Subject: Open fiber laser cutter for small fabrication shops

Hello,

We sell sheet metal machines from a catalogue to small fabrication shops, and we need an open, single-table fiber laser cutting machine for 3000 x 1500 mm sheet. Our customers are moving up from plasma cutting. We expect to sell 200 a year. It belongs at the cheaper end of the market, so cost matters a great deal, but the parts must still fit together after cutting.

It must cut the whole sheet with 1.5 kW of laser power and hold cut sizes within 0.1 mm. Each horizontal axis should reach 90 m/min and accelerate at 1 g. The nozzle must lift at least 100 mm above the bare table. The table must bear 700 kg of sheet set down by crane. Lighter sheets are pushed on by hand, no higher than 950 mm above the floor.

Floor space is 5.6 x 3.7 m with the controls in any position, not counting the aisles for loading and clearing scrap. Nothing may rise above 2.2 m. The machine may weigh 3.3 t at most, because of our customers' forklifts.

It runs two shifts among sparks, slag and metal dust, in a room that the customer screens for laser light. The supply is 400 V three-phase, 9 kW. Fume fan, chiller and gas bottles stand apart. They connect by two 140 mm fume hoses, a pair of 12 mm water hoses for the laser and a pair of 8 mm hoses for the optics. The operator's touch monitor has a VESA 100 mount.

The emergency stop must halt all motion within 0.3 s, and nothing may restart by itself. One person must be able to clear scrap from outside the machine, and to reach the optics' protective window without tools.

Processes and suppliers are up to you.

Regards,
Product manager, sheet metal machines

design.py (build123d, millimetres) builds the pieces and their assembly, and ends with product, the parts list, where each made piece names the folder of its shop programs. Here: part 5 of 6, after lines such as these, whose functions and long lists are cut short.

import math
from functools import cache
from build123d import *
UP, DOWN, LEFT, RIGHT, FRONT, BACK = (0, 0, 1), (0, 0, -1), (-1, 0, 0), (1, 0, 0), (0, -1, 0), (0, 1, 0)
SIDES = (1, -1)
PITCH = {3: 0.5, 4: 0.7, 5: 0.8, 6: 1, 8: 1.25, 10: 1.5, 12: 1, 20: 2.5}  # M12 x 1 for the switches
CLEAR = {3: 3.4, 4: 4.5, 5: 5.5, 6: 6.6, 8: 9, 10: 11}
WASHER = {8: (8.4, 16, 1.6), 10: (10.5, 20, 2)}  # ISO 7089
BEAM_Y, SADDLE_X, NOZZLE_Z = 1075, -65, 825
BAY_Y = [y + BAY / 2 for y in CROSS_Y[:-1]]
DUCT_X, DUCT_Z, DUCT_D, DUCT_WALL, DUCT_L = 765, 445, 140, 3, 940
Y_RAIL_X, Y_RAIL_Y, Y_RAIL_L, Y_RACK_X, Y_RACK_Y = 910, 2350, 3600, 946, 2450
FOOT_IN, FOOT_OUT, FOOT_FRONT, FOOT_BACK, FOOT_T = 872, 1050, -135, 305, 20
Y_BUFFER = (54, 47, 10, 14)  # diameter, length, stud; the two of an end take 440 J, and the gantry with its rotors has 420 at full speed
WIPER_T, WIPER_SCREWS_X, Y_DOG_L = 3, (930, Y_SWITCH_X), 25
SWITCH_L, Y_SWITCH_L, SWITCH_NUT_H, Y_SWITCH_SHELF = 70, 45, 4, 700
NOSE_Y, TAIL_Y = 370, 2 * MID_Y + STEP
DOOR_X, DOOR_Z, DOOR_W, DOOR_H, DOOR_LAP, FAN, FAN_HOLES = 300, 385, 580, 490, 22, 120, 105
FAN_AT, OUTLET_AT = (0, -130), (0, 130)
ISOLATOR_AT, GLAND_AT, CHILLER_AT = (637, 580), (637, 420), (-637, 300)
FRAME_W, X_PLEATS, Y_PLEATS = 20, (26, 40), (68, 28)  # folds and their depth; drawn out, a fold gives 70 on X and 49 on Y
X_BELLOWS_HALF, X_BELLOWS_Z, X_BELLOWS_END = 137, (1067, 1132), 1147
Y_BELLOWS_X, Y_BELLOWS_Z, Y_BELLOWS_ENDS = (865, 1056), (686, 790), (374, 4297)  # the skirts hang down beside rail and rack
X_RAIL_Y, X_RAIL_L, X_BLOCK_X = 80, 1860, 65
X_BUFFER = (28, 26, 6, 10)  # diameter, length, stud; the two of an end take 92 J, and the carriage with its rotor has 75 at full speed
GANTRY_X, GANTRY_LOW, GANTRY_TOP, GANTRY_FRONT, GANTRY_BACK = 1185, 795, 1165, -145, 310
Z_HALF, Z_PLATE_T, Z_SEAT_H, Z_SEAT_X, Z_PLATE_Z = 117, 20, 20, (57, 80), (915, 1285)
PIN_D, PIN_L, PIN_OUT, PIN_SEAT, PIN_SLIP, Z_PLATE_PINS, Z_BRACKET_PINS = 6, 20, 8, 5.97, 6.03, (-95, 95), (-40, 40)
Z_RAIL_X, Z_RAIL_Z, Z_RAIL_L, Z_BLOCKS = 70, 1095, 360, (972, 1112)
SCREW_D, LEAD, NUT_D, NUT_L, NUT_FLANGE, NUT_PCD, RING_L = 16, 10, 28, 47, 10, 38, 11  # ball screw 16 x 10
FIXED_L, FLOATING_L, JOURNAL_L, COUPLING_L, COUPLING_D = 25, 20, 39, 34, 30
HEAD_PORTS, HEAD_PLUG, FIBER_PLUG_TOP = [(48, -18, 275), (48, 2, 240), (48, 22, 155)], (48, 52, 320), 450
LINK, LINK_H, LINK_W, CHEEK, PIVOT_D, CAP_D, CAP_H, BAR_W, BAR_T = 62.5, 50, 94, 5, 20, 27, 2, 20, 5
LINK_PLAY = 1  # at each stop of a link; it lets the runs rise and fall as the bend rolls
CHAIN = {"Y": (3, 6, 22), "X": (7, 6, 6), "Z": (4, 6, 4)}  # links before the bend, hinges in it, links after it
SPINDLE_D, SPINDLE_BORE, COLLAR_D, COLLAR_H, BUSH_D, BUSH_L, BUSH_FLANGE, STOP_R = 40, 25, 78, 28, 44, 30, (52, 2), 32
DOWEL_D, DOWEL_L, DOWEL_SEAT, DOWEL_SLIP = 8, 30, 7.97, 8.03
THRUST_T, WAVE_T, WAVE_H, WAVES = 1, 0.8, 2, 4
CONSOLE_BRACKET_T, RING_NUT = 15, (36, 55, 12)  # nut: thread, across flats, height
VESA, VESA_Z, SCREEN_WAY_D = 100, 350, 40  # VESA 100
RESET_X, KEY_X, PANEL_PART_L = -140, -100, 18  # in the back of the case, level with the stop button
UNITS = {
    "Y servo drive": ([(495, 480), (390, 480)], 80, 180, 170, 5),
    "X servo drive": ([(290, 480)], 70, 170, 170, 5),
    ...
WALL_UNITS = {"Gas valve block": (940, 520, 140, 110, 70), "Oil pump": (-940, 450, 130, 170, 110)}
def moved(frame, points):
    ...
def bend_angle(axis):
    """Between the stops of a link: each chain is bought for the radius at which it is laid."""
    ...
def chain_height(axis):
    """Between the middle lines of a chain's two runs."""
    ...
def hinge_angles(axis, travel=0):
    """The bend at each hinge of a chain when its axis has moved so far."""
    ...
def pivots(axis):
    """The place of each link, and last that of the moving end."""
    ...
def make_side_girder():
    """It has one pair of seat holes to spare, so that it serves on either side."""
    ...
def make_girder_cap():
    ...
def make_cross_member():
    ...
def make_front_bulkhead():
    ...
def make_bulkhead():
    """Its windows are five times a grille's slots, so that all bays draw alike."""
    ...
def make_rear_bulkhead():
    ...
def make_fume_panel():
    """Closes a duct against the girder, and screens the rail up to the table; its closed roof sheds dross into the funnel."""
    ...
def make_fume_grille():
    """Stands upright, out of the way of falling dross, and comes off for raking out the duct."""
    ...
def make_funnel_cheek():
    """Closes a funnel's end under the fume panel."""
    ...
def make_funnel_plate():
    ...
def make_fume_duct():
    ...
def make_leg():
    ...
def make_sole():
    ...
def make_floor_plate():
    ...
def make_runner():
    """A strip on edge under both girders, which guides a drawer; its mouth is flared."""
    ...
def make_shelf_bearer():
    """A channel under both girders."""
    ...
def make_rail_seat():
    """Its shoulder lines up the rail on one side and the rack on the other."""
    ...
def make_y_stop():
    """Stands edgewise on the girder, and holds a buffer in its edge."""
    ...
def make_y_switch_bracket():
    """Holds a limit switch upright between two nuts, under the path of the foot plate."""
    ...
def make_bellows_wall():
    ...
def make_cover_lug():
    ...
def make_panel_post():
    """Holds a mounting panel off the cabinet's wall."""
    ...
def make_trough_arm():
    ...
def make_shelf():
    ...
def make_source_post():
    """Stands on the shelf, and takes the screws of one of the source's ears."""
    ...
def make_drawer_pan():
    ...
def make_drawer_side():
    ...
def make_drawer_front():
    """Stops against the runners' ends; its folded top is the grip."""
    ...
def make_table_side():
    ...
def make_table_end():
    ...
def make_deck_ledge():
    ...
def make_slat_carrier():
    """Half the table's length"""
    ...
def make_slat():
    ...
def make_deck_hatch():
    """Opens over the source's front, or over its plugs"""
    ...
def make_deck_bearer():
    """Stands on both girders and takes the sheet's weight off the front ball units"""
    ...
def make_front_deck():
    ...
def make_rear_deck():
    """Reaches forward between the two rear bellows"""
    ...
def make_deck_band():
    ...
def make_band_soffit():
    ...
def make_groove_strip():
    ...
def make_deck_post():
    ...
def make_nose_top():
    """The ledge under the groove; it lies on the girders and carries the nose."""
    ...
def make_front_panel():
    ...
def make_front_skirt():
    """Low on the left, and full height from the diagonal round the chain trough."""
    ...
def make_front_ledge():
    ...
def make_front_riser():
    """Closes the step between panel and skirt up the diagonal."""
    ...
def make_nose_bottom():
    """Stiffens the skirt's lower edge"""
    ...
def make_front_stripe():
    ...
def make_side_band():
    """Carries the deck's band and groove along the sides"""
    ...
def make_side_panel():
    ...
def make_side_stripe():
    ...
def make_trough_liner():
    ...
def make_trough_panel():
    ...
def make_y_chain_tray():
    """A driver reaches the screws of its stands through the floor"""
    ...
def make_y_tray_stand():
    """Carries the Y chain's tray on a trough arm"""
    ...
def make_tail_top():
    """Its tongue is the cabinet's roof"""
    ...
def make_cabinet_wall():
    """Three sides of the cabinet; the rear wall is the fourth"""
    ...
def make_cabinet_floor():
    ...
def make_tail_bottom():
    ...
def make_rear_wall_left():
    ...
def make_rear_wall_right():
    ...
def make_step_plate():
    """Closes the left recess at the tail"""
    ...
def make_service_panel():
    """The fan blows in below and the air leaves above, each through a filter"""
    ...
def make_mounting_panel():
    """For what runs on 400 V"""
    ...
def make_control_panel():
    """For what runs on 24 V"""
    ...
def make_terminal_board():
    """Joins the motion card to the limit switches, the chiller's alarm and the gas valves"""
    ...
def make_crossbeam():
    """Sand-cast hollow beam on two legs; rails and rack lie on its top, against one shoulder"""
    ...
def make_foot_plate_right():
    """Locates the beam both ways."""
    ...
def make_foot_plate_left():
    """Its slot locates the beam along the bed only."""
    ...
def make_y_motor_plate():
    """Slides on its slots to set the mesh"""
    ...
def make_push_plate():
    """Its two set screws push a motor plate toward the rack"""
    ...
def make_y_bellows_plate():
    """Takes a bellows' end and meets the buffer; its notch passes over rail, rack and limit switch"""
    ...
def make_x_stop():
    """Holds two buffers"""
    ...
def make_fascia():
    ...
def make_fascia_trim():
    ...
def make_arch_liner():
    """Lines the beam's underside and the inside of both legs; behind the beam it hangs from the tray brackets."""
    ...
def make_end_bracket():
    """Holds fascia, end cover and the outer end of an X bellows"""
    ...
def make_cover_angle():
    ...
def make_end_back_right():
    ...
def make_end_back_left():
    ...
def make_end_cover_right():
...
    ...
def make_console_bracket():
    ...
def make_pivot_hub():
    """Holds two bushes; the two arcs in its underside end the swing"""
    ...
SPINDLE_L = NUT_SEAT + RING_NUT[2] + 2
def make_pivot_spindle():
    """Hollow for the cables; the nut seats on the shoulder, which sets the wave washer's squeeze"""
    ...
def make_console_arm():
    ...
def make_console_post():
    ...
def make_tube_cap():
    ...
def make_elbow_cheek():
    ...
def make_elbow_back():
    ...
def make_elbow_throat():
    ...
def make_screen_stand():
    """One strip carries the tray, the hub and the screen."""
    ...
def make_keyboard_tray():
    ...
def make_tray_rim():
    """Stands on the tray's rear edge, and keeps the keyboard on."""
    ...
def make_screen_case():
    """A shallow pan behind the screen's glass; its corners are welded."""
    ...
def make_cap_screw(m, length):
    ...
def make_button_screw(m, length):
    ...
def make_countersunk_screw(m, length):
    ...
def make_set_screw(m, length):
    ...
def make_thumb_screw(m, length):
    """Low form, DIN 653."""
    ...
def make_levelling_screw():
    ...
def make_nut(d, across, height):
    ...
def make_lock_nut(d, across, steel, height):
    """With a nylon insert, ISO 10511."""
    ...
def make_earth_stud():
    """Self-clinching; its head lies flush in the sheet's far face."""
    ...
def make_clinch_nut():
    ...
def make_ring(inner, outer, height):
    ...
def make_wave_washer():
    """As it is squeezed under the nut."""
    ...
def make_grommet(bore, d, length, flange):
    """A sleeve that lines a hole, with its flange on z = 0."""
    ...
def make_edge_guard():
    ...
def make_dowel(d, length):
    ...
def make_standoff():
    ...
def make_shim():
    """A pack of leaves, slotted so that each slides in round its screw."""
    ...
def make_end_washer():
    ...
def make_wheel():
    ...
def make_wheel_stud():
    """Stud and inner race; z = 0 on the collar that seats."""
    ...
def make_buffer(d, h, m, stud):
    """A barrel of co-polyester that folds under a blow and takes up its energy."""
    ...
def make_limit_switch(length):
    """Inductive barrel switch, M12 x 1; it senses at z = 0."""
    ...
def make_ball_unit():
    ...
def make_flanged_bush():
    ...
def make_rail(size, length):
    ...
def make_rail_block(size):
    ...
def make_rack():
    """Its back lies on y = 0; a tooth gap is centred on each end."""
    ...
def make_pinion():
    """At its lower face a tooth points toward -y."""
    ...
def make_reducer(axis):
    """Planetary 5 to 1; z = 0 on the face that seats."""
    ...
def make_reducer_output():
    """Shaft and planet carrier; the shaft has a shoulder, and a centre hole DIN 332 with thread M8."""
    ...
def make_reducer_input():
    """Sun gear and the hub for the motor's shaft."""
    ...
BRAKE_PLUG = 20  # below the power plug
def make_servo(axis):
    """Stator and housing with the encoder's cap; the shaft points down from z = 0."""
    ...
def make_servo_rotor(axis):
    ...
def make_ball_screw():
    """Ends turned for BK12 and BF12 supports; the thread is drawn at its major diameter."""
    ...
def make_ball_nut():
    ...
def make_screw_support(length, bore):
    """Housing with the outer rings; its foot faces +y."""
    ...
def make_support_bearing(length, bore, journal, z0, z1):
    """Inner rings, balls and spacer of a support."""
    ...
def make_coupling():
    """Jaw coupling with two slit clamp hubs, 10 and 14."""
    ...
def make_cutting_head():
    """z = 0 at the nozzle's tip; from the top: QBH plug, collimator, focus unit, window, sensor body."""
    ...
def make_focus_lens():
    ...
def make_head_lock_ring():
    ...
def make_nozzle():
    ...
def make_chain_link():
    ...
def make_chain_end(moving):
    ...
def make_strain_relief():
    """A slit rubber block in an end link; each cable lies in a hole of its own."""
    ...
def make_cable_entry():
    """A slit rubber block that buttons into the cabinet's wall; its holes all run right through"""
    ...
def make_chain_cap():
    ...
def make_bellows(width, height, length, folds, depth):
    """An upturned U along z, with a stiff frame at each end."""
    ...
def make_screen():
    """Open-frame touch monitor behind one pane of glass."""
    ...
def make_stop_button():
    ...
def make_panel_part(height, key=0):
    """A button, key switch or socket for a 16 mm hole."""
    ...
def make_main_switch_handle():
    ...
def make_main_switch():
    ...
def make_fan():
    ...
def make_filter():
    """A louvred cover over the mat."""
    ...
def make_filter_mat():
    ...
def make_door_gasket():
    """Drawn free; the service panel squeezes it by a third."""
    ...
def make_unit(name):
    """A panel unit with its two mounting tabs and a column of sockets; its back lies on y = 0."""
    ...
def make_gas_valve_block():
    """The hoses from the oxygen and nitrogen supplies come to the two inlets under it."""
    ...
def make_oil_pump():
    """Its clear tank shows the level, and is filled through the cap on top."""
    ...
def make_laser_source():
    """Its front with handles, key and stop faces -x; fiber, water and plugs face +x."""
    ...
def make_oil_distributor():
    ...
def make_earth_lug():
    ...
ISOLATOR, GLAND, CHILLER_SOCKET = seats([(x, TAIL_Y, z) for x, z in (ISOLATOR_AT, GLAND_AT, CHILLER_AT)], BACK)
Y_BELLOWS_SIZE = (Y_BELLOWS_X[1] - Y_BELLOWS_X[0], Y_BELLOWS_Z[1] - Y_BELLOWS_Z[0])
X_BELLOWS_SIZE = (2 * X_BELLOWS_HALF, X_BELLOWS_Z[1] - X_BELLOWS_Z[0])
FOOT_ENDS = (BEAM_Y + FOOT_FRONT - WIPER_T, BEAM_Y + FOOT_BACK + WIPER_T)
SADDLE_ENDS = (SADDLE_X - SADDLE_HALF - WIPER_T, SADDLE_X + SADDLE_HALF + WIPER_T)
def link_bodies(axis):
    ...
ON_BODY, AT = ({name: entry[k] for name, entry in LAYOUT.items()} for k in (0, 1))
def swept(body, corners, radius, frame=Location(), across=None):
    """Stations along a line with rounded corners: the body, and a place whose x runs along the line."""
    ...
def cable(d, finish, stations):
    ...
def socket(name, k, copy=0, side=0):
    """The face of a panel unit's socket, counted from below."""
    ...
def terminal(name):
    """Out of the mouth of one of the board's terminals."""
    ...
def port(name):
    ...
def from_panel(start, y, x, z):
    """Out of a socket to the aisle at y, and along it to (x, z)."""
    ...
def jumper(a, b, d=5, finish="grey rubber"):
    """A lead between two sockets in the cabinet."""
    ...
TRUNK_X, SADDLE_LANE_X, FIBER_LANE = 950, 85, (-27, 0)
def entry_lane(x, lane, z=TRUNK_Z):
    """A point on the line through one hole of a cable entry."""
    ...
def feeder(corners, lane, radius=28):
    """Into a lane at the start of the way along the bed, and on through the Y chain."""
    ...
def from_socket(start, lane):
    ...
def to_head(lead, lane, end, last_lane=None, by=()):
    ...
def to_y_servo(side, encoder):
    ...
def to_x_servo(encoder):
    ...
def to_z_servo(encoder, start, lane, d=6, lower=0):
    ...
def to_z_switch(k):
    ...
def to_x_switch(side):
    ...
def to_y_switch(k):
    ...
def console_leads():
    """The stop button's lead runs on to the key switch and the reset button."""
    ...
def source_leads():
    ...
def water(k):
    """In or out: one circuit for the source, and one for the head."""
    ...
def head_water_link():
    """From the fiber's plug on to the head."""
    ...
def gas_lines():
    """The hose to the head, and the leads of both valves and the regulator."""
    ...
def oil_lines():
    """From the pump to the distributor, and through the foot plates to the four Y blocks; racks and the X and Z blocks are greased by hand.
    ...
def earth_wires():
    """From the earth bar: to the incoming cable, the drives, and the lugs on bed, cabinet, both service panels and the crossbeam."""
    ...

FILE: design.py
def mains_leads():
    """Five cores of 4 mm2 come from the floor."""
    (x, y, z), (gx, gz) = moved(ISOLATOR, [(0, 0, -34)])[0], GLAND_AT
    incoming = [(gx, TAIL_Y + 260, 7), (gx, TAIL_Y + 110, 7), (gx, TAIL_Y + 110, gz), (gx, y - 20, gz), (x, y - 20, z - 28)]
    breaker = socket("Circuit breaker", 2)
    drives = [("Y servo drive", 0), ("Y servo drive", 1), ("X servo drive", 0), ("Z servo drive", 0)]
    links = [("Circuit breaker", 0, "Contactor", 2, 11), ("Circuit breaker", 1, "Supply breaker", 2, 8), ("Supply breaker", 0, "Power supply", 3, 8),
             ("Contactor", 0, "Source breaker", 2, 11), ("Contactor", 0, "Drive breaker", 2, 10), ("Drive breaker", 0, "Z servo drive", 2, 10)]
    return [cable(14, "black rubber", swept("frame", incoming, 43)),
            cable(12, "black rubber", swept("frame", from_panel(breaker, y - 10, breaker[0][0], z) + [(x - 28, y - 10, z)], 38)),
            *[jumper(socket(a, i), socket(b, j), d, "black rubber") for a, i, b, j, d in links],
            *[jumper(socket(a, k, i, -1), socket(b, k, j, 1), d, finish) for (a, i), (b, j) in zip(drives, drives[1:])
              for k, d, finish in ((2, 10, "black rubber"), (3, 5, "green rubber"), (4, 5, "grey rubber"))]]


def control_leads():
    fans = [[(x, TAIL_Y - 11, z) for z in (DOOR_Z + FAN_AT[1] + FAN / 2, DOOR_Z)] for x in (DOOR_X, -DOOR_X)]
    fused = [(6, socket("Power supply", 2)), (5, socket("Industrial PC", 3)), (4, socket("Safety relay", 0)), (3, socket("Height controller", 0)), (0, socket("Z servo drive", 4, 0, -1))]
    return [*[jumper(socket("Fuse block", k), end) for k, end in fused], *[jumper(socket("Fuse block", 1, 0, s), fan, 4, "black rubber") for s, fan in zip(SIDES, fans)],
            jumper(socket("Safety relay", 1), socket("Contactor", 1)), jumper(socket("Safety relay", 4), socket("Z servo drive", 4)), jumper(socket("Safety relay", 5), terminal("supply")),
            jumper(socket("Industrial PC", 4), socket("Z servo drive", 3, 0, -1), 5, "green rubber"), jumper(socket("Industrial PC", 1), terminal("card")),
            jumper(socket("Industrial PC", 0), socket("Height controller", 1)), jumper(terminal("chiller"), moved(CHILLER_SOCKET, [(0, 0, -PANEL_PART_L)]))]


def all_cables():
    x, y, z = port("fiber")
    fiber = feeder([(x, y, z), (DUCT_X, y, z), entry_lane(DUCT_X, (0, 0))], (0, 0), 150)
    return [
        cable(8, "yellow rubber", to_head(fiber, (0, 0), (0, 0, FIBER_PLUG_TOP), FIBER_LANE)),
        *water(0), *water(1), head_water_link(), *gas_lines(), *oil_lines(),
        cable(7, "grey rubber", to_head(from_socket(socket("Height controller", 2), (18, 0)), (18, 0), HEAD_PLUG, by=[(5, 18, 540)])),
        *[to_y_servo(side, encoder) for side in SIDES for encoder in (0, 1)], *[to_x_servo(encoder) for encoder in (0, 1)],
        to_z_servo(0, socket("Z servo drive", 0), (-9, 9)), to_z_servo(1, socket("Z servo drive", 1), (0, 9)), to_z_servo(0, socket("Z servo drive", 0, 0, 1), (-18, 9), 5, BRAKE_PLUG),
        *[to_x_switch(side) for side in SIDES], *[to_y_switch(k) for k in (0, 1)], *[to_z_switch(k) for k in (0, 1)],
        *console_leads(), *source_leads(), *mains_leads(), *control_leads(), *earth_wires(),
    ]


# ---------------------------------------------------------------- what the product's lists are made from

S235, DC01, GALVANISED, ALU, ALU_SHEET, CAST, FR4 = "mild steel S235", "steel DC01", "galvanised steel DX51D", "aluminium 6061-T6", "aluminium 5052-H32", "aluminium A356", "FR4"
WHITE, BLUE, DARK, GREY, MID_GREY, SILVER = "#e9eaec paint", "#1f4e80 paint", "#2b2b2d paint", "#bdbdbf paint", "#9a9a9c paint", "#cbcbcd paint"
ZINC, BLACKENED, BARE, ANODISED, CAST_GREY, GREEN = "zinc steel", "blackened steel", "#262626 steel", "anodised aluminium", "cast aluminium", "green"
UNIT_RAIL = {30: "profile rail and carriage 30, standard, 3600 long, 38.7 kN", 20: "profile rail and carriage 20, standard, 1860 long, 17.8 kN", 15: "profile rail and carriage 15, standard, 360 long, 11.4 kN"}
UNIT_RACK = "helical rack and pinion set, module 2, 30 teeth, hardened and ground"
UNIT_REDUCER = {"Y": "planetary reducer 90, 5 to 1, 100 N m, for a 130 flange", "X": "planetary reducer 90, 5 to 1, 100 N m, for an 80 flange"}
UNIT_SERVO = {"Y": "AC servo motor 130 flange, 850 W, 5.4 N m, 14.2 N m peak, up to 3000 rpm, absolute encoder",
              "X": "AC servo motor 80 flange, 750 W, 2.4 N m, 7.2 N m peak, 3000 rpm, absolute encoder",
              "Z": "AC servo motor 60 flange, 400 W, 1.27 N m, 3.8 N m peak, 3000 rpm, absolute encoder, power-off brake 1.3 N m"}
UNIT_BALL_SCREW = "ball screw and nut 16 x 10, thread 200 long, 10.8 kN"
UNIT_FIXED, UNIT_FLOATING = "fixed support unit BK12 with paired angular-contact ball bearings 7001", "floating support unit BF12 with ball bearing 6000"
UNIT_HEAD = "fiber laser cutting head, QBH, with focus servo motor, encoder and capacitive height sensor"
UNIT_CHAIN = {axis: f"cable drag chain 40 x 73, pitch 62.5, radius {chain_height(axis) / 2:.0f}, {sum(CHAIN[axis]) - 1} links" for axis in CHAIN}
UNIT_ISOLATOR = "rotary main switch, 3 poles, 32 A, lockable"
UNIT_WHEEL = "steel wheel 60 x 16 on a ball bearing, with stud M8, 60 kg"
UNIT_FILTER = "air filter 125 for a 120 fan, with clip-on louvre and mat G3"


def made(folder, material, finish, **more):
    return {"folder": folder, "material": material, "finish": finish, **more}


def bought(name, material, finish, grams, threads=(), **more):
    return {"bought": name, "material": material, "finish": finish, "grams": grams, **({"threads": threads} if threads else {}), **more}


def tapped(points, way, d, depth, pitch=None):
    return [{"male": False, "d": d, "pitch": pitch or PITCH[d], "from": list(p), "to": list(Vector(p) - Vector(way) * depth)} for p in points]


def stud(d, z0, z1, pitch=None):
    return [{"male": True, "d": d, "pitch": pitch or PITCH[d], "from": [0, 0, z0], "to": [0, 0, z1]}]


def every(*names):
    """The copies of pieces; a name with a number stands for itself."""
    return [copy for name in names for copy in ([f"{name}-{k + 1}" for k in range(len(AT[name]))] if name in AT else [name])]


def some(name, first, last):
    return every(name)[first - 1:last]


def place(copy):
    name, _, number = copy.rpartition("-")
    return AT[name][int(number) - 1]


def heading(copy, way=UP):
    """Where one of a copy's own axes points."""
    return [round(v, 6) + 0 for v in (place(copy) * Pos(*way)).position - place(copy).position]


def bodies():
    lists = {"frame": []}
    for name, body in ON_BODY.items():
        for k, copy in enumerate(every(name)):
            lists.setdefault(body if isinstance(body, str) else body[k], []).append(copy)
    return lists


def joined(how, boxes, *pairs):
    """Joins between the copies of two pieces, wherever they meet."""
    meet = lambda a, b: all(a_low < b_high + 0.6 and b_low < a_high + 0.6 for a_low, a_high, b_low, b_high in zip(a.min, a.max, b.min, b.max))
    return [[a, b, how] for first, *others in pairs for a in every(first) for b in every(*others) if meet(boxes[a], boxes[b])]


def put(names, way, travel, **more):
    return [{"put": every(*([names] if isinstance(names, str) else names)), "from": list(way), "travel": travel, **more}]


def put_along(names, own, travel):
    """Each copy comes along one of its own axes; those that come the same way share a step."""
    ways = {}
    for copy in every(*([names] if isinstance(names, str) else names)):
        ways.setdefault(tuple(heading(copy, own)), []).append(copy)
    return [{"put": copies, "from": list(way), "travel": travel} for way, copies in ways.items()]


def screw(*names):
    return [step for name in names for step in put_along(name, UP, 50)]


def group(name, first, *steps):
    return [{"group": name, "steps": [{"put": every(*([first] if isinstance(first, str) else first))}, *[step for more in steps for step in more]]}]


def slid_on(name, own, reach, lift):
    """Blocks run on from the end of their rail, the farthest first."""
    along = lambda copy: place(copy).position.dot(Vector(own))
    return [{"put": [copy], "path": [list(Vector(own) * (reach - along(copy))), list(lift)]} for copy in sorted(every(name), key=along)]


def drive_unit(axis, k, n, plate, out):
    """Reducer, plate and pinion are built aside, let down out of mesh and pushed in."""
    name = f"{axis} drive {k}"
    return group(name, [f"{axis} reducer{part}-{k}" for part in ("", " output", " input")], put(plate, DOWN, 120), screw(some("Reducer screw", 4 * n - 3, 4 * n)),
                 put(f"Pinion-{n}", DOWN, 80), screw(f"Pinion end washer-{n}", f"Pinion end screw, thread lock-{n}", f"Pinion set screw, thread lock-{n}")) + [{"put": ["@" + name], "path": [list(Vector(out) * 4.6), [0, 0, 600]]}]


def chain_steps(axis):
    ends = [f"Cable chain {end} end {axis}-1" for end in ("fixed", "moving")]
    links = [{"put": [copy], "in_place": "opened"} for copy in [*every(f"Cable chain link {axis}"), ends[1]]]
    fixings = screw(f"{axis} chain screw, thread lock", f"Cable chain strain relief {axis}")
    if axis == "Y":  # its fixed end lies under the upper run, and is reached from the side
        fixings = [{"put": step["put"], "path": [[0, 0, 80], [300, 0, 0]]} for step in fixings]
    return group(f"{axis} chain", ends[0], links, screw(f"Cable chain cap {axis}")) + [{"put": [f"@{axis} chain"], "path": [[0, 0, 35], [0, 400, 0]] if axis == "X" else [[0, 0, 700]]}] + fixings


def in_cabinet(copy, own=UP):
    """Comes in through the nearer service opening, and along one of its own axes into place."""
    lift = Vector(heading(copy, own)) * 50
    start = place(copy).position + lift
    return [{"put": [copy], "path": [list(lift), [math.copysign(DOOR_X, start.X) - start.X, 0, DOOR_Z - start.Z], [0, 600, 0]]}]


def pivot_steps(k):
    hub = f"hub {k}"
    return (screw(some("Swing stop pin", 2 * k - 1, 2 * k)) + group(hub, f"Pivot hub-{k}", screw(some("Pivot bush", 2 * k - 1, 2 * k)))
            + put("@" + hub, UP, 200) + screw(f"Pivot thrust washer-{k}", f"Pivot wave washer-{k}", f"Pivot lock nut-{k}") + put(f"Spindle grommet-{k}", UP, 200))


def earthed(k):
    return put_along(f"Earth stud-{k}", DOWN, 30) + screw(f"Earth lug-{k}", f"Earth nut-{k}")


def end_back_steps(side, k, *more):
    name = f"end back {side}"
    return (group(name, f"End back {side}", put(some("Cover angle", 3 * k - 1, 3 * k), FRONT, 50), screw(some("End back nut", 2 * k - 1, 2 * k)), *more)
            + put("@" + name, BACK, 200))


def deck_steps(name, plate, k, way):
    return group(name, plate, put(f"Deck band-{k}", DOWN, 50), put(f"Band soffit-{k}", DOWN, 50), put(f"Groove strip-{k}", DOWN, 50)) + put("@" + name, way, 1000)


def drawer_steps(k):
    wheels = [step for n in range(4 * k - 3, 4 * k + 1) for step in screw([f"Drawer wheel-{n}", f"Drawer wheel stud-{n}"], f"Drawer wheel nut-{n}")]
    return group(f"drawer {k}", f"Drawer pan-{k}", put(some("Drawer side", 2 * k - 1, 2 * k), UP, 100), put(f"Drawer front-{k}", LEFT, 50), wheels) + put(f"@drawer {k}", LEFT, 1800)


def door_steps(k):
    filters = [step for n in (2 * k - 1, 2 * k) for step in screw([f"Filter cover-{n}", f"Filter mat-{n}"])]
    screws = screw(f"Fan-{k}", some("Fan screw", 4 * k - 3, 4 * k), some("Outlet screw", 4 * k - 3, 4 * k), some("Fan nut", 8 * k - 7, 8 * k))
    return group(f"door {k}", f"Service panel-{k}", filters, screws, earthed(2 + k)) + put(f"@door {k}", BACK, 100)


def panel_steps(plate, side, *more):
    """A panel is fitted out on the bench, and goes in through its service opening."""
    own = lambda *names: [copy for copy in every(*names) if place(copy).position.X * side > 0]
    return group(plate.lower(), plate, put(own(*UNITS), BACK, 50), screw(own("Unit screw, nylon patch"), *more)) + put("@" + plate.lower(), BACK, 400)


def slat_steps():
    """Those under the gantry are passed in from behind it."""
    under = [copy for copy in every("Slat") if GANTRY_FRONT - 50 < place(copy).position.Y - BEAM_Y < GANTRY_BACK + 50]
    return [{"put": under, "path": [[0, 0, 45], [0, 600, 0], [0, 0, 200]]}] + put([copy for copy in every("Slat") if copy not in under], UP, 200)


def assembly_order():
    bed = [{"put": every("Side girder")}, *put("Cross member", UP, 600), *put_along("Girder cap", BACK, 50), *put("Leg", DOWN, 50), *put("Sole", DOWN, 50),
           *put(["Front bulkhead", "Bulkhead", "Rear bulkhead"], UP, 400), *put("Fume panel", UP, 400), *put("Funnel plate", UP, 600), *put("Funnel cheek", DOWN, 400),
           *put(["Runner", "Shelf bearer"], DOWN, 150), *put("Fume duct", BACK, 1000), *put("Shelf", BACK, 900), *put("Source post", UP, 100), *earthed(1),
           *put(["Y stop", "Y switch bracket", "Bellows wall", "Deck bearer"], UP, 200), *screw("Cover lug"),
           *put(["Trough arm", "Console bracket"], RIGHT, 200), *put("Table side", UP, 150), *put("Table end", UP, 150), *put("Deck ledge", UP, 100),
           *put(some("Slat carrier", 1, 4), UP, 150), *put(some("Slat carrier", 5, 8), UP, 150), *put("Levelling nut", UP, 40), *screw("Levelling screw"), *put("Floor plate", DOWN, 30),
           *put_along("Fume grille", LEFT, 50), *screw("Grille screw")]
    drawers = [step for k in range(1, len(BAY_Y) + 1) for step in drawer_steps(k)]
    y_axis = (put("Seat shim", UP, 50) + put(every("Rail seat")[:2] + every("Rail seat")[4:], UP, 200) + put(some("Rail seat", 3, 4), UP, 200) + screw("Seat screw")
              + put("Y rail", UP, 200) + screw("Y rail screw") + put(["Rack-1", "Rack-3"], UP, 200) + put(["Rack-2", "Rack-4"], UP, 200) + screw("Y rack screw")
              + slid_on("Y rail block", FRONT, Y_RAIL_L / 2 - Y_RAIL_Y + 60, (0, 0, 200)) + screw("Y buffer")
              + put(["Limit switch nut-2", "Limit switch nut-4"], RIGHT, 50) + put(["Limit switch nut-1", "Limit switch nut-3"], UP, 50) + screw("Y limit switch")
              + put(["Foot plate right", "Foot plate left"], UP, 100) + screw("Y block screw") + group("beam", "Crossbeam", put("Beam dowel", DOWN, 40)) + put("@beam", UP, 200) + screw("Beam washer", "Beam screw")
              + drive_unit("Y", 1, 1, "Y motor plate-1", RIGHT) + drive_unit("Y", 2, 2, "Y motor plate-2", LEFT) + screw("Y motor plate washer", "Y motor plate screw")
              + put_along(some("Push plate", 1, 2), RIGHT, 100) + screw(some("Push plate screw", 1, 4), some("Mesh set screw, thread lock", 1, 4))
              + [step for k in (1, 2) for step in put([f"Y servo-{k}", f"Y servo rotor-{k}"], UP, 250)] + screw("Y servo screw")
              + put("Y bellows plate", UP, 450) + screw("Y bellows plate screw, thread lock", "Y dog", "Y dog screw, thread lock"))
    source = put("Laser source", UP, 700) + screw("Source screw, thread lock")
    cabinet = group("cabinet", "Cabinet wall", put("Cabinet floor", DOWN, 50), screw("Panel post"))
    fittings = (screw("Main switch handle", "Mains gland-1", ["Bulkhead union", "Head water union"], "Bulkhead union nut", "Chiller socket")
                + [{"put": every("Mains gland-2", "Cable entry"), "path": [[50, 0, 0], [0, -600, 0]]}]
                + in_cabinet("Main switch-1", DOWN) + in_cabinet("Mains gland nut-1") + in_cabinet("Mains gland nut-2") + in_cabinet("Panel nut-4")
                + put(list(WALL_UNITS), BACK, 50) + screw("Wall unit screw", "Wall unit nut"))
    electrics = (panel_steps("Mounting panel", 1) + panel_steps("Control panel", -1, "Board standoff", "Terminal board", "Board screw") + screw("Mounting panel screw")
                 + put("Door gasket", BACK, 30) + door_steps(1) + door_steps(2) + screw("Service panel screw"))
    console = (group("console", "Elbow cheek-1", put(["Elbow back", "Elbow throat"], FRONT, 100), put("Elbow cheek-2", FRONT, 50), put("Console arm", LEFT, 150), put("Console post", UP, 200),
                     screw("Tube cap", "Pivot spindle"), pivot_steps(1), pivot_steps(2), put("Screen stand", FRONT, 100), screw("Stand screw, thread lock", "Keyboard tray", "Keyboard tray screw", "Tray rim"),
                     group("screen", "Screen case", screw(["Stop button", "Reset button", "Key switch"], some("Panel nut", 1, 3)), put_along("Screen", FRONT, 60)), put("@screen", heading("Screen-1", FRONT), 100), screw("Screen screw", "Screen grommet"))
               + put("@console", RIGHT, 300) + screw("Swing hub screw"))
    covers = (put("Side panel", LEFT, 150) + put("Side stripe", LEFT, 50) + put("Trough liner", RIGHT, 200) + put_along("Side band", RIGHT, 200) + screw("Side band screw")
              + group("Y tray", "Y chain tray-1", put(some("Y tray stand", 1, 2), DOWN, 50), screw(some("Chain tray nut", 1, 2))) + put("@Y tray", UP, 200)
              + group("rear Y tray", "Y chain tray-2", put(some("Y tray stand", 3, 4), DOWN, 50)) + put("@rear Y tray", UP, 200) + screw("Y tray screw") + put("Trough panel", RIGHT, 100) + screw("Side panel screw")
              + group("nose", "Nose top", put("Front panel", DOWN, 50), put("Front riser", FRONT, 50), put("Front ledge", FRONT, 100), put("Front skirt", DOWN, 600), put("Nose bottom", DOWN, 50),
                      put(some("Deck post", 1, 4), UP, 50), put("Front stripe", (-1, -1, 0), 100)) + put("@nose", FRONT, 600)
              + cabinet + group("tail", "Tail top", put("Rear wall left", DOWN, 50), put("Rear wall right", DOWN, 50), put("Tail bottom", DOWN, 50), put("Step plate", FRONT, 50), put(some("Deck post", 5, 8), UP, 50),
                      screw("Service panel nut"), earthed(2), put("@cabinet", FRONT, 400), fittings) + put("@tail", BACK, 600)
              + screw("End cap screw") + deck_steps("front deck", "Front deck", 1, FRONT) + deck_steps("rear deck", "Rear deck", 2, BACK) + screw("Deck screw", "Ball unit", "Ball unit screw", "Deck hatch", "Hatch screw")
              + put(["Way cover bellows Y front", "Way cover bellows Y rear"], UP, 500))
    x_axis = (put(["X rail", "Rack-5"], UP, 100) + screw("X rail screw", "X rack screw") + slid_on("X rail block", RIGHT, X_RAIL_L / 2 + 60, (0, 0, 100))
              + put("X stop", UP, 100) + screw("X stop screw", "X buffer", some("Limit switch nut", 5, 6), some("Limit switch", 1, 2))
              + put(["Tray bracket", "Oil distributor"], BACK, 100) + screw("Tray bracket screw, thread lock", "Oil distributor screw", "Earth lug-5", "Earth screw, thread lock")
              + group("X tray", "X chain tray-2", screw(some("Chain tray nut", 3, 4))) + put("@X tray", UP, 100) + put("X chain tray-1", UP, 100) + screw("X tray screw, thread lock")
              + group("fascia", "Fascia", put(["Arch liner", "End bracket", "Cover angle-1", "Cover angle-4"], BACK, 50), screw("End bracket nut"), put("Fascia trim", FRONT, 50)) + put("@fascia", FRONT, 500) + screw("End bracket screw, thread lock", "Liner screw, thread lock")
              + end_back_steps("right", 1, put("Y chain bracket", BACK, 50), put("Edge guard", FRONT, 30)) + end_back_steps("left", 2) + screw("End back screw, thread lock")
              + group("saddle", "Saddle", put("Gusset", UP, 50), screw("Gusset foot screw", some("Z dowel", 1, 2)), put("X striker", DOWN, 50), screw("X striker screw, thread lock")) + put("@saddle", UP, 100) + screw("X block screw")
              + drive_unit("X", 1, 3, "X motor plate", BACK) + screw("X motor plate washer", "X motor plate screw") + put("Push plate-3", UP, 100) + screw(some("Push plate screw", 5, 6), some("Mesh set screw, thread lock", 5, 6))
              + put("Saddle guard", BACK, 20) + screw("Saddle guard screw, thread lock")
              + put(["X servo", "X servo rotor"], UP, 100) + screw("X servo screw") + put("X chain arm", UP, 250) + screw("X chain arm screw, thread lock") + put("X bellows plate", UP, 300) + screw("X bellows plate screw, thread lock"))
    z_axis = (group("Z plate", "Z plate", put("Z chain post", BACK, 50), screw("Z post screw, thread lock", some("Z dowel", 3, 4))) + put("@Z plate", FRONT, 100) + screw("Z plate screw", "Gusset screw") + put("Z rail", FRONT, 100) + screw("Z rail screw") + slid_on("Z rail block", UP, Z_PLATE_Z[1] + 50, (0, -100, 0))
              + screw(some("Limit switch nut", 7, 8), ["Limit switch-3", "Z low limit switch"])
              + group("ball screw", ["Ball screw", "Ball nut"], put("Nut block", DOWN, 120), screw("Ball nut screw"), put("Z buffer-1", DOWN, 50), put("Z buffer-2", UP, 80),
                      put(["Floating support", "Floating support bearing"], DOWN, 50), put(["Fixed support", "Fixed support bearing"], UP, 80), screw("Bearing lock nut", "Coupling"))
              + put("@ball screw", FRONT, 100) + screw("Support screw", "Z motor bracket", "Z bracket screw") + put(["Z servo", "Z servo rotor"], UP, 100) + screw("Z servo screw", "Coupling screw")
              + group("Z slide", "Z slide", screw(some("Z dowel", 5, 6))) + put("@Z slide", FRONT, 100) + screw("Z block screw", "Nut block screw") + group("mast", "Chain mast", put("Chain shield", UP, 60)) + put("@mast", FRONT, 100) + screw("Mast screw, thread lock")
              + group("head", ["Cutting head", "Focus lens"], put("Ceramic ring", DOWN, 30), put("Head lock ring", DOWN, 50), put("Nozzle", DOWN, 30)) + put("@head", FRONT, 150) + put("Head screw", FRONT, 150))
    finish = (put(["Way cover bellows X left", "Way cover bellows X right"], UP, 450) + chain_steps("X")
              + put("End cover right", RIGHT, 400) + put("End cover left", LEFT, 400) + screw("End cover screw, thread lock") + chain_steps("Y") + chain_steps("Z")
              + group("housing", "Housing back", put("Housing side right", RIGHT, 50), put("Housing side left", LEFT, 50))
              + [{"put": ["@housing"], "path": [[0, 0, 260], [0, 500, 0]]}] + screw("Housing screw, thread lock", "Housing rear screw, thread lock")
              + group("Z cover", "Z cover", put("Z cover lid", UP, 50)) + put("@Z cover", FRONT, 300) + screw("Z cover thumb screw"))
    return bed + drawers + y_axis + source + console + covers + electrics + x_axis + slat_steps() + z_axis + finish


def hinge(name, on, moves, at, axis=UP, **more):
    return {"name": name, "type": "hinge", "on": on, "moves": moves, "at": list(at.position), "axis": list(axis), **more}


def slide(name, on, moves, at, axis, span, **more):
    return {"name": name, "type": "slide", "on": on, "moves": moves, "at": list(at.position), "axis": list(axis), "range": list(span), **more}


def chain_joints(axis, fixed):
    links, across = link_bodies(axis), heading(f"Cable chain link {axis}-1", FRONT)
    return [hinge(moves, on, moves, at, across, range=[-angle - LINK_PLAY, bend_angle(axis) + LINK_PLAY - angle], limp=True)
            for on, moves, at, angle in zip([fixed, *links], links, pivots(axis), hinge_angles(axis))]

def cutting_show():
    steps, now = [], {}

    def go(seconds, steady=False, **to):
        for axis in set(to) & set(CHAIN):
            to |= {link: angle - rest for link, angle, rest in zip(link_bodies(axis), hinge_angles(axis, to[axis]), hinge_angles(axis))}
        steps.append({"move": {joint: value for joint, value in to.items() if value != now.get(joint, 0)}, "seconds": seconds, "steady": steady})
        now.update(to)

    step = 2 * LINK
    go(0.4, Z=100)
    for k in (1, 2):
        go(0.2, True, X=-k * step, Y=-k * step)
    go(0.4, Z=0, focus=-4)
    for x, y in [(k, -2) for k in range(-1, 6)] + [(5, k) for k in range(-1, 6)] + [(k, k) for k in range(4, -1, -1)]:
        go(0.23, True, X=x * step, Y=y * step)
    go(0.4, Z=100, focus=0)
    return steps


if __name__ == "__main__":
    assembly = Compound(children=[
        *[at * make_bellows(*Y_BELLOWS_SIZE, FOOT_ENDS[0] - Y_BELLOWS_ENDS[0], *Y_PLEATS) for at in AT["Way cover bellows Y front"]],  # Way cover bellows Y front
        *[at * make_bellows(*Y_BELLOWS_SIZE, Y_BELLOWS_ENDS[1] - FOOT_ENDS[1], *Y_PLEATS) for at in AT["Way cover bellows Y rear"]],  # Way cover bellows Y rear
        *[at * make_bellows(*X_BELLOWS_SIZE, X_BELLOWS_END + SADDLE_ENDS[0], *X_PLEATS) for at in AT["Way cover bellows X left"]],  # Way cover bellows X left
        *[at * make_bellows(*X_BELLOWS_SIZE, X_BELLOWS_END - SADDLE_ENDS[1], *X_PLEATS) for at in AT["Way cover bellows X right"]],  # Way cover bellows X right
        *[at * make_chain_link() for at in AT["Cable chain link Y"]],  # Cable chain link Y
        *[at * make_chain_cap() for at in AT["Cable chain cap Y"]],  # Cable chain cap Y
        *[at * make_chain_end(False) for at in AT["Cable chain fixed end Y"]],  # Cable chain fixed end Y
        *[at * make_chain_end(True) for at in AT["Cable chain moving end Y"]],  # Cable chain moving end Y
        *[at * make_strain_relief() for at in AT["Cable chain strain relief Y"]],  # Cable chain strain relief Y
        *[at * make_button_screw(5, 16) for at in AT["Y chain screw, thread lock"]],  # Y chain screw, thread lock
        *[at * make_chain_link() for at in AT["Cable chain link X"]],  # Cable chain link X
        *[at * make_chain_cap() for at in AT["Cable chain cap X"]],  # Cable chain cap X
        *[at * make_chain_end(False) for at in AT["Cable chain fixed end X"]],  # Cable chain fixed end X
        *[at * make_chain_end(True) for at in AT["Cable chain moving end X"]],  # Cable chain moving end X
        *[at * make_strain_relief() for at in AT["Cable chain strain relief X"]],  # Cable chain strain relief X
        *[at * make_button_screw(5, 16) for at in AT["X chain screw, thread lock"]],  # X chain screw, thread lock
        *[at * make_chain_link() for at in AT["Cable chain link Z"]],  # Cable chain link Z
        *[at * make_chain_cap() for at in AT["Cable chain cap Z"]],  # Cable chain cap Z
        *[at * make_chain_end(False) for at in AT["Cable chain fixed end Z"]],  # Cable chain fixed end Z
        *[at * make_chain_end(True) for at in AT["Cable chain moving end Z"]],  # Cable chain moving end Z
        *[at * make_strain_relief() for at in AT["Cable chain strain relief Z"]],  # Cable chain strain relief Z
        *[at * make_button_screw(5, 16) for at in AT["Z chain screw, thread lock"]],  # Z chain screw, thread lock
        *[at * make_clinch_nut() for at in AT["Chain tray nut"]],  # Chain tray nut
        *[at * make_side_girder() for at in AT["Side girder"]],  # Side girder
        *[at * make_girder_cap() for at in AT["Girder cap"]],  # Girder cap
        *[at * make_cross_member() for at in AT["Cross member"]],  # Cross member
        *[at * make_front_bulkhead() for at in AT["Front bulkhead"]],  # Front bulkhead
        *[at * make_bulkhead() for at in AT["Bulkhead"]],  # Bulkhead
        *[at * make_rear_bulkhead() for at in AT["Rear bulkhead"]],  # Rear bulkhead
        *[at * make_fume_panel() for at in AT["Fume panel"]],  # Fume panel
        *[at * make_fume_grille() for at in AT["Fume grille"]],  # Fume grille
        *[at * make_button_screw(5, 8) for at in AT["Grille screw"]],  # Grille screw
        *[at * make_funnel_plate() for at in AT["Funnel plate"]],  # Funnel plate
        *[at * make_funnel_cheek() for at in AT["Funnel cheek"]],  # Funnel cheek
        *[at * make_fume_duct() for at in AT["Fume duct"]],  # Fume duct
        *[at * make_leg() for at in AT["Leg"]],  # Leg
        *[at * make_sole() for at in AT["Sole"]],  # Sole
        *[at * make_floor_plate() for at in AT["Floor plate"]],  # Floor plate
        *[at * make_levelling_screw() for at in AT["Levelling screw"]],  # Levelling screw
        *[at * make_nut(20, 30, 18) for at in AT["Levelling nut"]],  # Levelling nut
        *[at * make_runner() for at in AT["Runner"]],  # Runner
        *[at * make_shelf_bearer() for at in AT["Shelf bearer"]],  # Shelf bearer
        *[at * make_shelf() for at in AT["Shelf"]],  # Shelf
        *[at * make_source_post() for at in AT["Source post"]],  # Source post
        *[at * make_rail_seat() for at in AT["Rail seat"]],  # Rail seat
        *[at * make_shim() for at in AT["Seat shim"]],  # Seat shim
        *[at * make_cap_screw(8, 35) for at in AT["Seat screw"]],  # Seat screw
        *[at * make_y_stop() for at in AT["Y stop"]],  # Y stop
        *[at * make_y_switch_bracket() for at in AT["Y switch bracket"]],  # Y switch bracket
        *[at * make_bellows_wall() for at in AT["Bellows wall"]],  # Bellows wall
        *[at * make_cover_lug() for at in AT["Cover lug"]],  # Cover lug
        *[at * make_panel_post() for at in AT["Panel post"]],  # Panel post
        *[at * make_trough_arm() for at in AT["Trough arm"]],  # Trough arm
        *[at * make_console_bracket() for at in AT["Console bracket"]],  # Console bracket
        *[at * make_deck_bearer() for at in AT["Deck bearer"]],  # Deck bearer
        *[at * make_table_side() for at in AT["Table side"]],  # Table side
        *[at * make_table_end() for at in AT["Table end"]],  # Table end
        *[at * make_deck_ledge() for at in AT["Deck ledge"]],  # Deck ledge
        *[at * make_slat_carrier() for at in AT["Slat carrier"]],  # Slat carrier
        *[at * make_slat() for at in AT["Slat"]],  # Slat
        *[at * make_drawer_pan() for at in AT["Drawer pan"]],  # Drawer pan
        *[at * make_drawer_side() for at in AT["Drawer side"]],  # Drawer side
        *[at * make_drawer_front() for at in AT["Drawer front"]],  # Drawer front
        *[at * make_wheel() for at in AT["Drawer wheel"]],  # Drawer wheel
        *[at * make_wheel_stud() for at in AT["Drawer wheel stud"]],  # Drawer wheel stud
        *[at * make_lock_nut(8, 13, 6.8, 9.2) for at in AT["Drawer wheel nut"]],  # Drawer wheel nut
        *[at * make_front_deck() for at in AT["Front deck"]],  # Front deck
        *[at * make_rear_deck() for at in AT["Rear deck"]],  # Rear deck
        *[at * make_deck_band() for at in AT["Deck band"]],  # Deck band
        *[at * make_band_soffit() for at in AT["Band soffit"]],  # Band soffit
        *[at * make_groove_strip() for at in AT["Groove strip"]],  # Groove strip
        *[at * make_deck_post() for at in AT["Deck post"]],  # Deck post
        *[at * make_nose_top() for at in AT["Nose top"]],  # Nose top
        *[at * make_front_panel() for at in AT["Front panel"]],  # Front panel
        *[at * make_front_skirt() for at in AT["Front skirt"]],  # Front skirt
        *[at * make_front_ledge() for at in AT["Front ledge"]],  # Front ledge
        *[at * make_front_riser() for at in AT["Front riser"]],  # Front riser
        *[at * make_nose_bottom() for at in AT["Nose bottom"]],  # Nose bottom
        *[at * make_tail_top() for at in AT["Tail top"]],  # Tail top
        *[at * make_tail_bottom() for at in AT["Tail bottom"]],  # Tail bottom
        *[at * make_rear_wall_left() for at in AT["Rear wall left"]],  # Rear wall left
        *[at * make_rear_wall_right() for at in AT["Rear wall right"]],  # Rear wall right
        *[at * make_cabinet_wall() for at in AT["Cabinet wall"]],  # Cabinet wall
        *[at * make_cabinet_floor() for at in AT["Cabinet floor"]],  # Cabinet floor
        *[at * make_cable_entry() for at in AT["Cable entry"]],  # Cable entry
        *[at * make_front_stripe() for at in AT["Front stripe"]],  # Front stripe
        *[at * make_step_plate() for at in AT["Step plate"]],  # Step plate
        *[at * make_side_band() for at in AT["Side band"]],  # Side band
        *[at * make_side_panel() for at in AT["Side panel"]],  # Side panel
        *[at * make_side_stripe() for at in AT["Side stripe"]],  # Side stripe
        *[at * make_trough_liner() for at in AT["Trough liner"]],  # Trough liner
        *[at * make_trough_panel() for at in AT["Trough panel"]],  # Trough panel
        *[at * make_y_chain_tray() for at in AT["Y chain tray"]],  # Y chain tray
        *[at * make_y_tray_stand() for at in AT["Y tray stand"]],  # Y tray stand
        *[at * make_service_panel() for at in AT["Service panel"]],  # Service panel
        *[at * make_door_gasket() for at in AT["Door gasket"]],  # Door gasket
        *[at * make_deck_hatch() for at in AT["Deck hatch"]],  # Deck hatch
        *[at * make_button_screw(5, 10) for at in AT["Hatch screw"]],  # Hatch screw
        *[at * make_button_screw(6, 12) for at in AT["Side band screw"]],  # Side band screw
        *[at * make_button_screw(6, 12) for at in AT["Side panel screw"]],  # Side panel screw
        *[at * make_button_screw(6, 12) for at in AT["Y tray screw"]],  # Y tray screw
        *[at * make_button_screw(6, 12) for at in AT["End cap screw"]],  # End cap screw
        *[at * make_button_screw(5, 12) for at in AT["Deck screw"]],  # Deck screw
        *[at * make_clinch_nut() for at in AT["Service panel nut"]],  # Service panel nut
        *[at * make_button_screw(5, 10) for at in AT["Service panel screw"]],  # Service panel screw
        *[at * make_ball_unit() for at in AT["Ball unit"]],  # Ball unit
        *[at * make_button_screw(5, 8) for at in AT["Ball unit screw"]],  # Ball unit screw
        *[at * make_rail(30, Y_RAIL_L) for at in AT["Y rail"]],  # Y rail
        *[at * make_rail_block(30) for at in AT["Y rail block"]],  # Y rail block
        *[at * make_cap_screw(8, 30) for at in AT["Y rail screw"]],  # Y rail screw
        *[at * make_rack() for at in AT["Rack"]],  # Rack
        *[at * make_cap_screw(6, 30) for at in AT["Y rack screw"]],  # Y rack screw
        *[at * make_limit_switch(Y_SWITCH_L) for at in AT["Y limit switch"]],  # Y limit switch
        *[at * make_buffer(*Y_BUFFER) for at in AT["Y buffer"]],  # Y buffer
        *[at * make_limit_switch(SWITCH_L) for at in AT["Limit switch"]],  # Limit switch
        *[at * make_limit_switch(SWITCH_L) for at in AT["Z low limit switch"]],  # Z low limit switch
        *[at * make_nut(12, 17, SWITCH_NUT_H) for at in AT["Limit switch nut"]],  # Limit switch nut
        *[at * make_foot_plate_right() for at in AT["Foot plate right"]],  # Foot plate right
        *[at * make_foot_plate_left() for at in AT["Foot plate left"]],  # Foot plate left
        *[at * make_cap_screw(8, 20) for at in AT["Y block screw"]],  # Y block screw
        *[at * make_dowel(DOWEL_D, DOWEL_L) for at in AT["Beam dowel"]],  # Beam dowel
        *[at * make_crossbeam() for at in AT["Crossbeam"]],  # Crossbeam
        *[at * make_ring(*WASHER[10]) for at in AT["Beam washer"]],  # Beam washer
        *[at * make_cap_screw(10, 45) for at in AT["Beam screw"]],  # Beam screw
        *[at * make_y_motor_plate() for at in AT["Y motor plate"]],  # Y motor plate
        *[at * make_ring(*WASHER[8]) for at in AT["Y motor plate washer"]],  # Y motor plate washer
        *[at * make_cap_screw(8, 25) for at in AT["Y motor plate screw"]],  # Y motor plate screw
        *[at * make_push_plate() for at in AT["Push plate"]],  # Push plate
        *[at * make_countersunk_screw(6, 16) for at in AT["Push plate screw"]],  # Push plate screw
        *[at * make_set_screw(6, 12) for at in AT["Mesh set screw, thread lock"]],  # Mesh set screw, thread lock
        *[at * make_reducer("Y") for at in AT["Y reducer"]],  # Y reducer
        *[at * make_reducer_output() for at in AT["Y reducer output"]],  # Y reducer output
        *[at * make_reducer_input() for at in AT["Y reducer input"]],  # Y reducer input
        *[at * make_servo("Y") for at in AT["Y servo"]],  # Y servo
        *[at * make_servo_rotor("Y") for at in AT["Y servo rotor"]],  # Y servo rotor
        *[at * make_cap_screw(8, 25) for at in AT["Y servo screw"]],  # Y servo screw
        *[at * make_reducer("X") for at in AT["X reducer"]],  # X reducer
        *[at * make_reducer_output() for at in AT["X reducer output"]],  # X reducer output
        *[at * make_reducer_input() for at in AT["X reducer input"]],  # X reducer input
        *[at * make_servo("X") for at in AT["X servo"]],  # X servo
        *[at * make_servo_rotor("X") for at in AT["X servo rotor"]],  # X servo rotor
        *[at * make_cap_screw(6, 20) for at in AT["X servo screw"]],  # X servo screw
        *[at * make_cap_screw(6, 16) for at in AT["Reducer screw"]],  # Reducer screw
        *[at * make_pinion() for at in AT["Pinion"]],  # Pinion
        *[at * make_set_screw(6, 8) for at in AT["Pinion set screw, thread lock"]],  # Pinion set screw, thread lock
        *[at * make_end_washer() for at in AT["Pinion end washer"]],  # Pinion end washer
        *[at * make_countersunk_screw(8, 20) for at in AT["Pinion end screw, thread lock"]],  # Pinion end screw, thread lock
        *[at * make_y_bellows_plate() for at in AT["Y bellows plate"]],  # Y bellows plate
        *[at * make_button_screw(5, 10) for at in AT["Y bellows plate screw, thread lock"]],  # Y bellows plate screw, thread lock
        *[at * make_ring(CLEAR[5], FOOT_T, Y_DOG_L) for at in AT["Y dog"]],  # Y dog
        *[at * make_cap_screw(5, 35) for at in AT["Y dog screw, thread lock"]],  # Y dog screw, thread lock
        *[at * make_rail(20, X_RAIL_L) for at in AT["X rail"]],  # X rail
        *[at * make_rail_block(20) for at in AT["X rail block"]],  # X rail block
        *[at * make_cap_screw(5, 20) for at in AT["X rail screw"]],  # X rail screw
        *[at * make_cap_screw(6, 30) for at in AT["X rack screw"]],  # X rack screw
        *[at * make_x_stop() for at in AT["X stop"]],  # X stop
        *[at * make_cap_screw(8, 35) for at in AT["X stop screw"]],  # X stop screw
        *[at * make_buffer(*X_BUFFER) for at in AT["X buffer"]],  # X buffer
        *[at * make_fascia() for at in AT["Fascia"]],  # Fascia
        *[at * make_arch_liner() for at in AT["Arch liner"]],  # Arch liner
        *[at * make_button_screw(5, 8) for at in AT["Liner screw, thread lock"]],  # Liner screw, thread lock
        *[at * make_end_back_right() for at in AT["End back right"]],  # End back right
        *[at * make_end_back_left() for at in AT["End back left"]],  # End back left
        *[at * make_end_cover_right() for at in AT["End cover right"]],  # End cover right
        *[at * make_end_cover_left() for at in AT["End cover left"]],  # End cover left
        *[at * make_fascia_trim() for at in AT["Fascia trim"]],  # Fascia trim
        *[at * make_end_bracket() for at in AT["End bracket"]],  # End bracket
        *[at * make_button_screw(6, 12) for at in AT["End bracket screw, thread lock"]],  # End bracket screw, thread lock
        *[at * make_clinch_nut() for at in AT["End bracket nut"]],  # End bracket nut
        *[at * make_clinch_nut() for at in AT["End back nut"]],  # End back nut
        *[at * make_button_screw(5, 8) for at in AT["End back screw, thread lock"]],  # End back screw, thread lock
        *[at * make_cover_angle() for at in AT["Cover angle"]],  # Cover angle
        *[at * make_edge_guard() for at in AT["Edge guard"]],  # Edge guard
        *[at * make_button_screw(5, 8) for at in AT["End cover screw, thread lock"]],  # End cover screw, thread lock
        *[at * make_y_chain_bracket() for at in AT["Y chain bracket"]],  # Y chain bracket
        *[at * make_tray_bracket() for at in AT["Tray bracket"]],  # Tray bracket
        *[at * make_button_screw(6, 16) for at in AT["Tray bracket screw, thread lock"]],  # Tray bracket screw, thread lock
        *[at * make_x_chain_tray() for at in AT["X chain tray"]],  # X chain tray
        *[at * make_button_screw(5, 8) for at in AT["X tray screw, thread lock"]],  # X tray screw, thread lock
        *[at * make_oil_distributor() for at in AT["Oil distributor"]],  # Oil distributor
        *[at * make_cap_screw(6, 20) for at in AT["Oil distributor screw"]],  # Oil distributor screw
        *[at * make_saddle() for at in AT["Saddle"]],  # Saddle
        *[at * make_cap_screw(5, 20) for at in AT["X block screw"]],  # X block screw
        *[at * make_x_striker() for at in AT["X striker"]],  # X striker
        *[at * make_cap_screw(8, 30) for at in AT["X striker screw, thread lock"]],  # X striker screw, thread lock
        *[at * make_gusset() for at in AT["Gusset"]],  # Gusset
        *[at * make_cap_screw(6, 25) for at in AT["Gusset foot screw"]],  # Gusset foot screw
        *[at * make_x_motor_plate() for at in AT["X motor plate"]],  # X motor plate
        *[at * make_ring(*WASHER[8]) for at in AT["X motor plate washer"]],  # X motor plate washer
        *[at * make_cap_screw(8, 45) for at in AT["X motor plate screw"]],  # X motor plate screw
        *[at * make_x_bellows_plate() for at in AT["X bellows plate"]],  # X bellows plate
        *[at * make_button_screw(5, 10) for at in AT["X bellows plate screw, thread lock"]],  # X bellows plate screw, thread lock
        *[at * make_saddle_guard() for at in AT["Saddle guard"]],  # Saddle guard
        *[at * make_button_screw(5, 10) for at in AT["Saddle guard screw, thread lock"]],  # Saddle guard screw, thread lock
        *[at * make_x_chain_arm() for at in AT["X chain arm"]],  # X chain arm
        *[at * make_button_screw(6, 16) for at in AT["X chain arm screw, thread lock"]],  # X chain arm screw, thread lock
        *[at * make_z_plate() for at in AT["Z plate"]],  # Z plate
        *[at * make_cap_screw(8, 25) for at in AT["Z plate screw"]],  # Z plate screw
        *[at * make_dowel(PIN_D, PIN_L) for at in AT["Z dowel"]],  # Z dowel
        *[at * make_cap_screw(6, 25) for at in AT["Gusset screw"]],  # Gusset screw
        *[at * make_rail(15, Z_RAIL_L) for at in AT["Z rail"]],  # Z rail
        *[at * make_rail_block(15) for at in AT["Z rail block"]],  # Z rail block
        *[at * make_cap_screw(4, 20) for at in AT["Z rail screw"]],  # Z rail screw
        *[at * make_ball_screw() for at in AT["Ball screw"]],  # Ball screw
        *[at * make_ball_nut() for at in AT["Ball nut"]],  # Ball nut
        *[at * make_nut_block() for at in AT["Nut block"]],  # Nut block
        *[at * make_cap_screw(5, 20) for at in AT["Ball nut screw"]],  # Ball nut screw
        *[at * make_ring(18, 26, RING_L) for at in AT["Z buffer"]],  # Z buffer
        *[at * make_screw_support(FIXED_L, 20) for at in AT["Fixed support"]],  # Fixed support
        *[at * make_support_bearing(FIXED_L, 20, 12, 3, FIXED_L + 1) for at in AT["Fixed support bearing"]],  # Fixed support bearing
        *[at * make_screw_support(FLOATING_L, 18) for at in AT["Floating support"]],  # Floating support
        *[at * make_support_bearing(FLOATING_L, 18, 10, 6, FLOATING_L - 2) for at in AT["Floating support bearing"]],  # Floating support bearing
        *[at * make_nut(12, 19, 10) for at in AT["Bearing lock nut"]],  # Bearing lock nut
        *[at * make_cap_screw(6, 45) for at in AT["Support screw"]],  # Support screw
        *[at * make_coupling() for at in AT["Coupling"]],  # Coupling
        *[at * make_cap_screw(3, 12) for at in AT["Coupling screw"]],  # Coupling screw
        *[at * make_z_motor_bracket() for at in AT["Z motor bracket"]],  # Z motor bracket
        *[at * make_cap_screw(6, 25) for at in AT["Z bracket screw"]],  # Z bracket screw
        *[at * make_servo("Z") for at in AT["Z servo"]],  # Z servo
        *[at * make_servo_rotor("Z") for at in AT["Z servo rotor"]],  # Z servo rotor
        *[at * make_cap_screw(5, 16) for at in AT["Z servo screw"]],  # Z servo screw
        *[at * make_z_slide() for at in AT["Z slide"]],  # Z slide
        *[at * make_cap_screw(4, 12) for at in AT["Z block screw"]],  # Z block screw
        *[at * make_cap_screw(5, 20) for at in AT["Nut block screw"]],  # Nut block screw
        *[at * make_cutting_head() for at in AT["Cutting head"]],  # Cutting head
        *[at * make_focus_lens() for at in AT["Focus lens"]],  # Focus lens
        *[at * make_head_lock_ring() for at in AT["Head lock ring"]],  # Head lock ring
        *[at * make_ring(11, 28, 7) for at in AT["Ceramic ring"]],  # Ceramic ring
        *[at * make_nozzle() for at in AT["Nozzle"]],  # Nozzle
        *[at * make_cap_screw(6, 16) for at in AT["Head screw"]],  # Head screw
        *[at * make_chain_mast() for at in AT["Chain mast"]],  # Chain mast
        *[at * make_chain_shield() for at in AT["Chain shield"]],  # Chain shield
        *[at * make_button_screw(6, 16) for at in AT["Mast screw, thread lock"]],  # Mast screw, thread lock
        *[at * make_z_cover() for at in AT["Z cover"]],  # Z cover
        *[at * make_z_cover_lid() for at in AT["Z cover lid"]],  # Z cover lid
        *[at * make_thumb_screw(5, 10) for at in AT["Z cover thumb screw"]],  # Z cover thumb screw
        *[at * make_housing_side_right() for at in AT["Housing side right"]],  # Housing side right
        *[at * make_housing_side_left() for at in AT["Housing side left"]],  # Housing side left
        *[at * make_housing_back() for at in AT["Housing back"]],  # Housing back
        *[at * make_z_chain_post() for at in AT["Z chain post"]],  # Z chain post
        *[at * make_button_screw(6, 16) for at in AT["Z post screw, thread lock"]],  # Z post screw, thread lock
        *[at * make_button_screw(5, 8) for at in AT["Housing rear screw, thread lock"]],  # Housing rear screw, thread lock
        *[at * make_button_screw(5, 10) for at in AT["Housing screw, thread lock"]],  # Housing screw, thread lock
        *[at * make_console_arm() for at in AT["Console arm"]],  # Console arm
        *[at * make_console_post() for at in AT["Console post"]],  # Console post
        *[at * make_tube_cap() for at in AT["Tube cap"]],  # Tube cap
        *[at * make_elbow_cheek() for at in AT["Elbow cheek"]],  # Elbow cheek
        *[at * make_elbow_back() for at in AT["Elbow back"]],  # Elbow back
        *[at * make_elbow_throat() for at in AT["Elbow throat"]],  # Elbow throat
        *[at * make_pivot_spindle() for at in AT["Pivot spindle"]],  # Pivot spindle
        *[at * make_dowel(DOWEL_D, DOWEL_L) for at in AT["Swing stop pin"]],  # Swing stop pin
        *[at * make_pivot_hub() for at in AT["Pivot hub"]],  # Pivot hub
        *[at * make_flanged_bush() for at in AT["Pivot bush"]],  # Pivot bush
        *[at * make_ring(SPINDLE_D + 0.1, BUSH_FLANGE[0], THRUST_T) for at in AT["Pivot thrust washer"]],  # Pivot thrust washer
        *[at * make_wave_washer() for at in AT["Pivot wave washer"]],  # Pivot wave washer
        *[at * make_grommet(21, SPINDLE_BORE, SPINDLE_L + 8, 30) for at in AT["Spindle grommet"]],  # Spindle grommet
        *[at * make_nut(*RING_NUT) for at in AT["Pivot lock nut"]],  # Pivot lock nut
        *[at * make_cap_screw(8, 30) for at in AT["Swing hub screw"]],  # Swing hub screw
        *[at * make_screen_stand() for at in AT["Screen stand"]],  # Screen stand
        *[at * make_cap_screw(8, 25) for at in AT["Stand screw, thread lock"]],  # Stand screw, thread lock
        *[at * make_keyboard_tray() for at in AT["Keyboard tray"]],  # Keyboard tray
        *[at * make_tray_rim() for at in AT["Tray rim"]],  # Tray rim
        *[at * make_countersunk_screw(5, 16) for at in AT["Keyboard tray screw"]],  # Keyboard tray screw
        *[at * make_screen_case() for at in AT["Screen case"]],  # Screen case
        *[at * make_screen() for at in AT["Screen"]],  # Screen
        *[at * make_cap_screw(4, 20) for at in AT["Screen screw"]],  # Screen screw
        *[at * make_grommet(34, SCREEN_WAY_D, 13, 48) for at in AT["Screen grommet"]],  # Screen grommet
        *[at * make_stop_button() for at in AT["Stop button"]],  # Stop button
        *[at * make_panel_part(6) for at in AT["Reset button"]],  # Reset button
        *[at * make_panel_part(6, 16) for at in AT["Key switch"]],  # Key switch
        *[at * make_panel_part(10) for at in AT["Chiller socket"]],  # Chiller socket
        *[at * make_nut(16, 19, 4) for at in AT["Panel nut"]],  # Panel nut
        *[at * make_mounting_panel() for at in AT["Mounting panel"]],  # Mounting panel
        *[at * make_control_panel() for at in AT["Control panel"]],  # Control panel
        *[at * make_button_screw(6, 12) for at in AT["Mounting panel screw"]],  # Mounting panel screw
        *[at * make_unit("Y servo drive") for at in AT["Y servo drive"]],  # Y servo drive
        *[at * make_unit("X servo drive") for at in AT["X servo drive"]],  # X servo drive
        *[at * make_unit("Z servo drive") for at in AT["Z servo drive"]],  # Z servo drive
        *[at * make_unit("Contactor") for at in AT["Contactor"]],  # Contactor
        *[at * make_unit("Circuit breaker") for at in AT["Circuit breaker"]],  # Circuit breaker
        *[at * make_unit("Source breaker") for at in AT["Source breaker"]],  # Source breaker
        *[at * make_unit("Drive breaker") for at in AT["Drive breaker"]],  # Drive breaker
        *[at * make_unit("Supply breaker") for at in AT["Supply breaker"]],  # Supply breaker
        *[at * make_unit("Safety relay") for at in AT["Safety relay"]],  # Safety relay
        *[at * make_unit("Power supply") for at in AT["Power supply"]],  # Power supply
        *[at * make_unit("Fuse block") for at in AT["Fuse block"]],  # Fuse block
        *[at * make_unit("Industrial PC") for at in AT["Industrial PC"]],  # Industrial PC
        *[at * make_unit("Height controller") for at in AT["Height controller"]],  # Height controller
        *[at * make_gas_valve_block() for at in AT["Gas valve block"]],  # Gas valve block
        *[at * make_oil_pump() for at in AT["Oil pump"]],  # Oil pump
        *[at * make_button_screw(4, 12) for at in AT["Wall unit screw"]],  # Wall unit screw
        *[at * make_lock_nut(4, 7, 3.2, 5) for at in AT["Wall unit nut"]],  # Wall unit nut
        *[at * make_unit("Earth bar") for at in AT["Earth bar"]],  # Earth bar
        *[at * make_button_screw(4, 6) for at in AT["Unit screw, nylon patch"]],  # Unit screw, nylon patch
        *[at * make_standoff() for at in AT["Board standoff"]],  # Board standoff
        *[at * make_terminal_board() for at in AT["Terminal board"]],  # Terminal board
        *[at * make_button_screw(3, 6) for at in AT["Board screw"]],  # Board screw
        *[at * make_earth_stud() for at in AT["Earth stud"]],  # Earth stud
        *[at * make_earth_lug() for at in AT["Earth lug"]],  # Earth lug
        *[at * make_lock_nut(6, 10, 5.2, 7) for at in AT["Earth nut"]],  # Earth nut
        *[at * make_button_screw(6, 12) for at in AT["Earth screw, thread lock"]],  # Earth screw, thread lock
        *[at * make_laser_source() for at in AT["Laser source"]],  # Laser source
        *[at * make_button_screw(6, 16) for at in AT["Source screw, thread lock"]],  # Source screw, thread lock
        *[at * make_fan() for at in AT["Fan"]],  # Fan
        *[at * make_button_screw(4, 45) for at in AT["Fan screw"]],  # Fan screw
        *[at * make_lock_nut(4, 7, 3.2, 5) for at in AT["Fan nut"]],  # Fan nut
        *[at * make_filter() for at in AT["Filter cover"]],  # Filter cover
        *[at * make_filter_mat() for at in AT["Filter mat"]],  # Filter mat
        *[at * make_button_screw(4, 20) for at in AT["Outlet screw"]],  # Outlet screw
        *[at * make_main_switch_handle() for at in AT["Main switch handle"]],  # Main switch handle
        *[at * make_main_switch() for at in AT["Main switch"]],  # Main switch
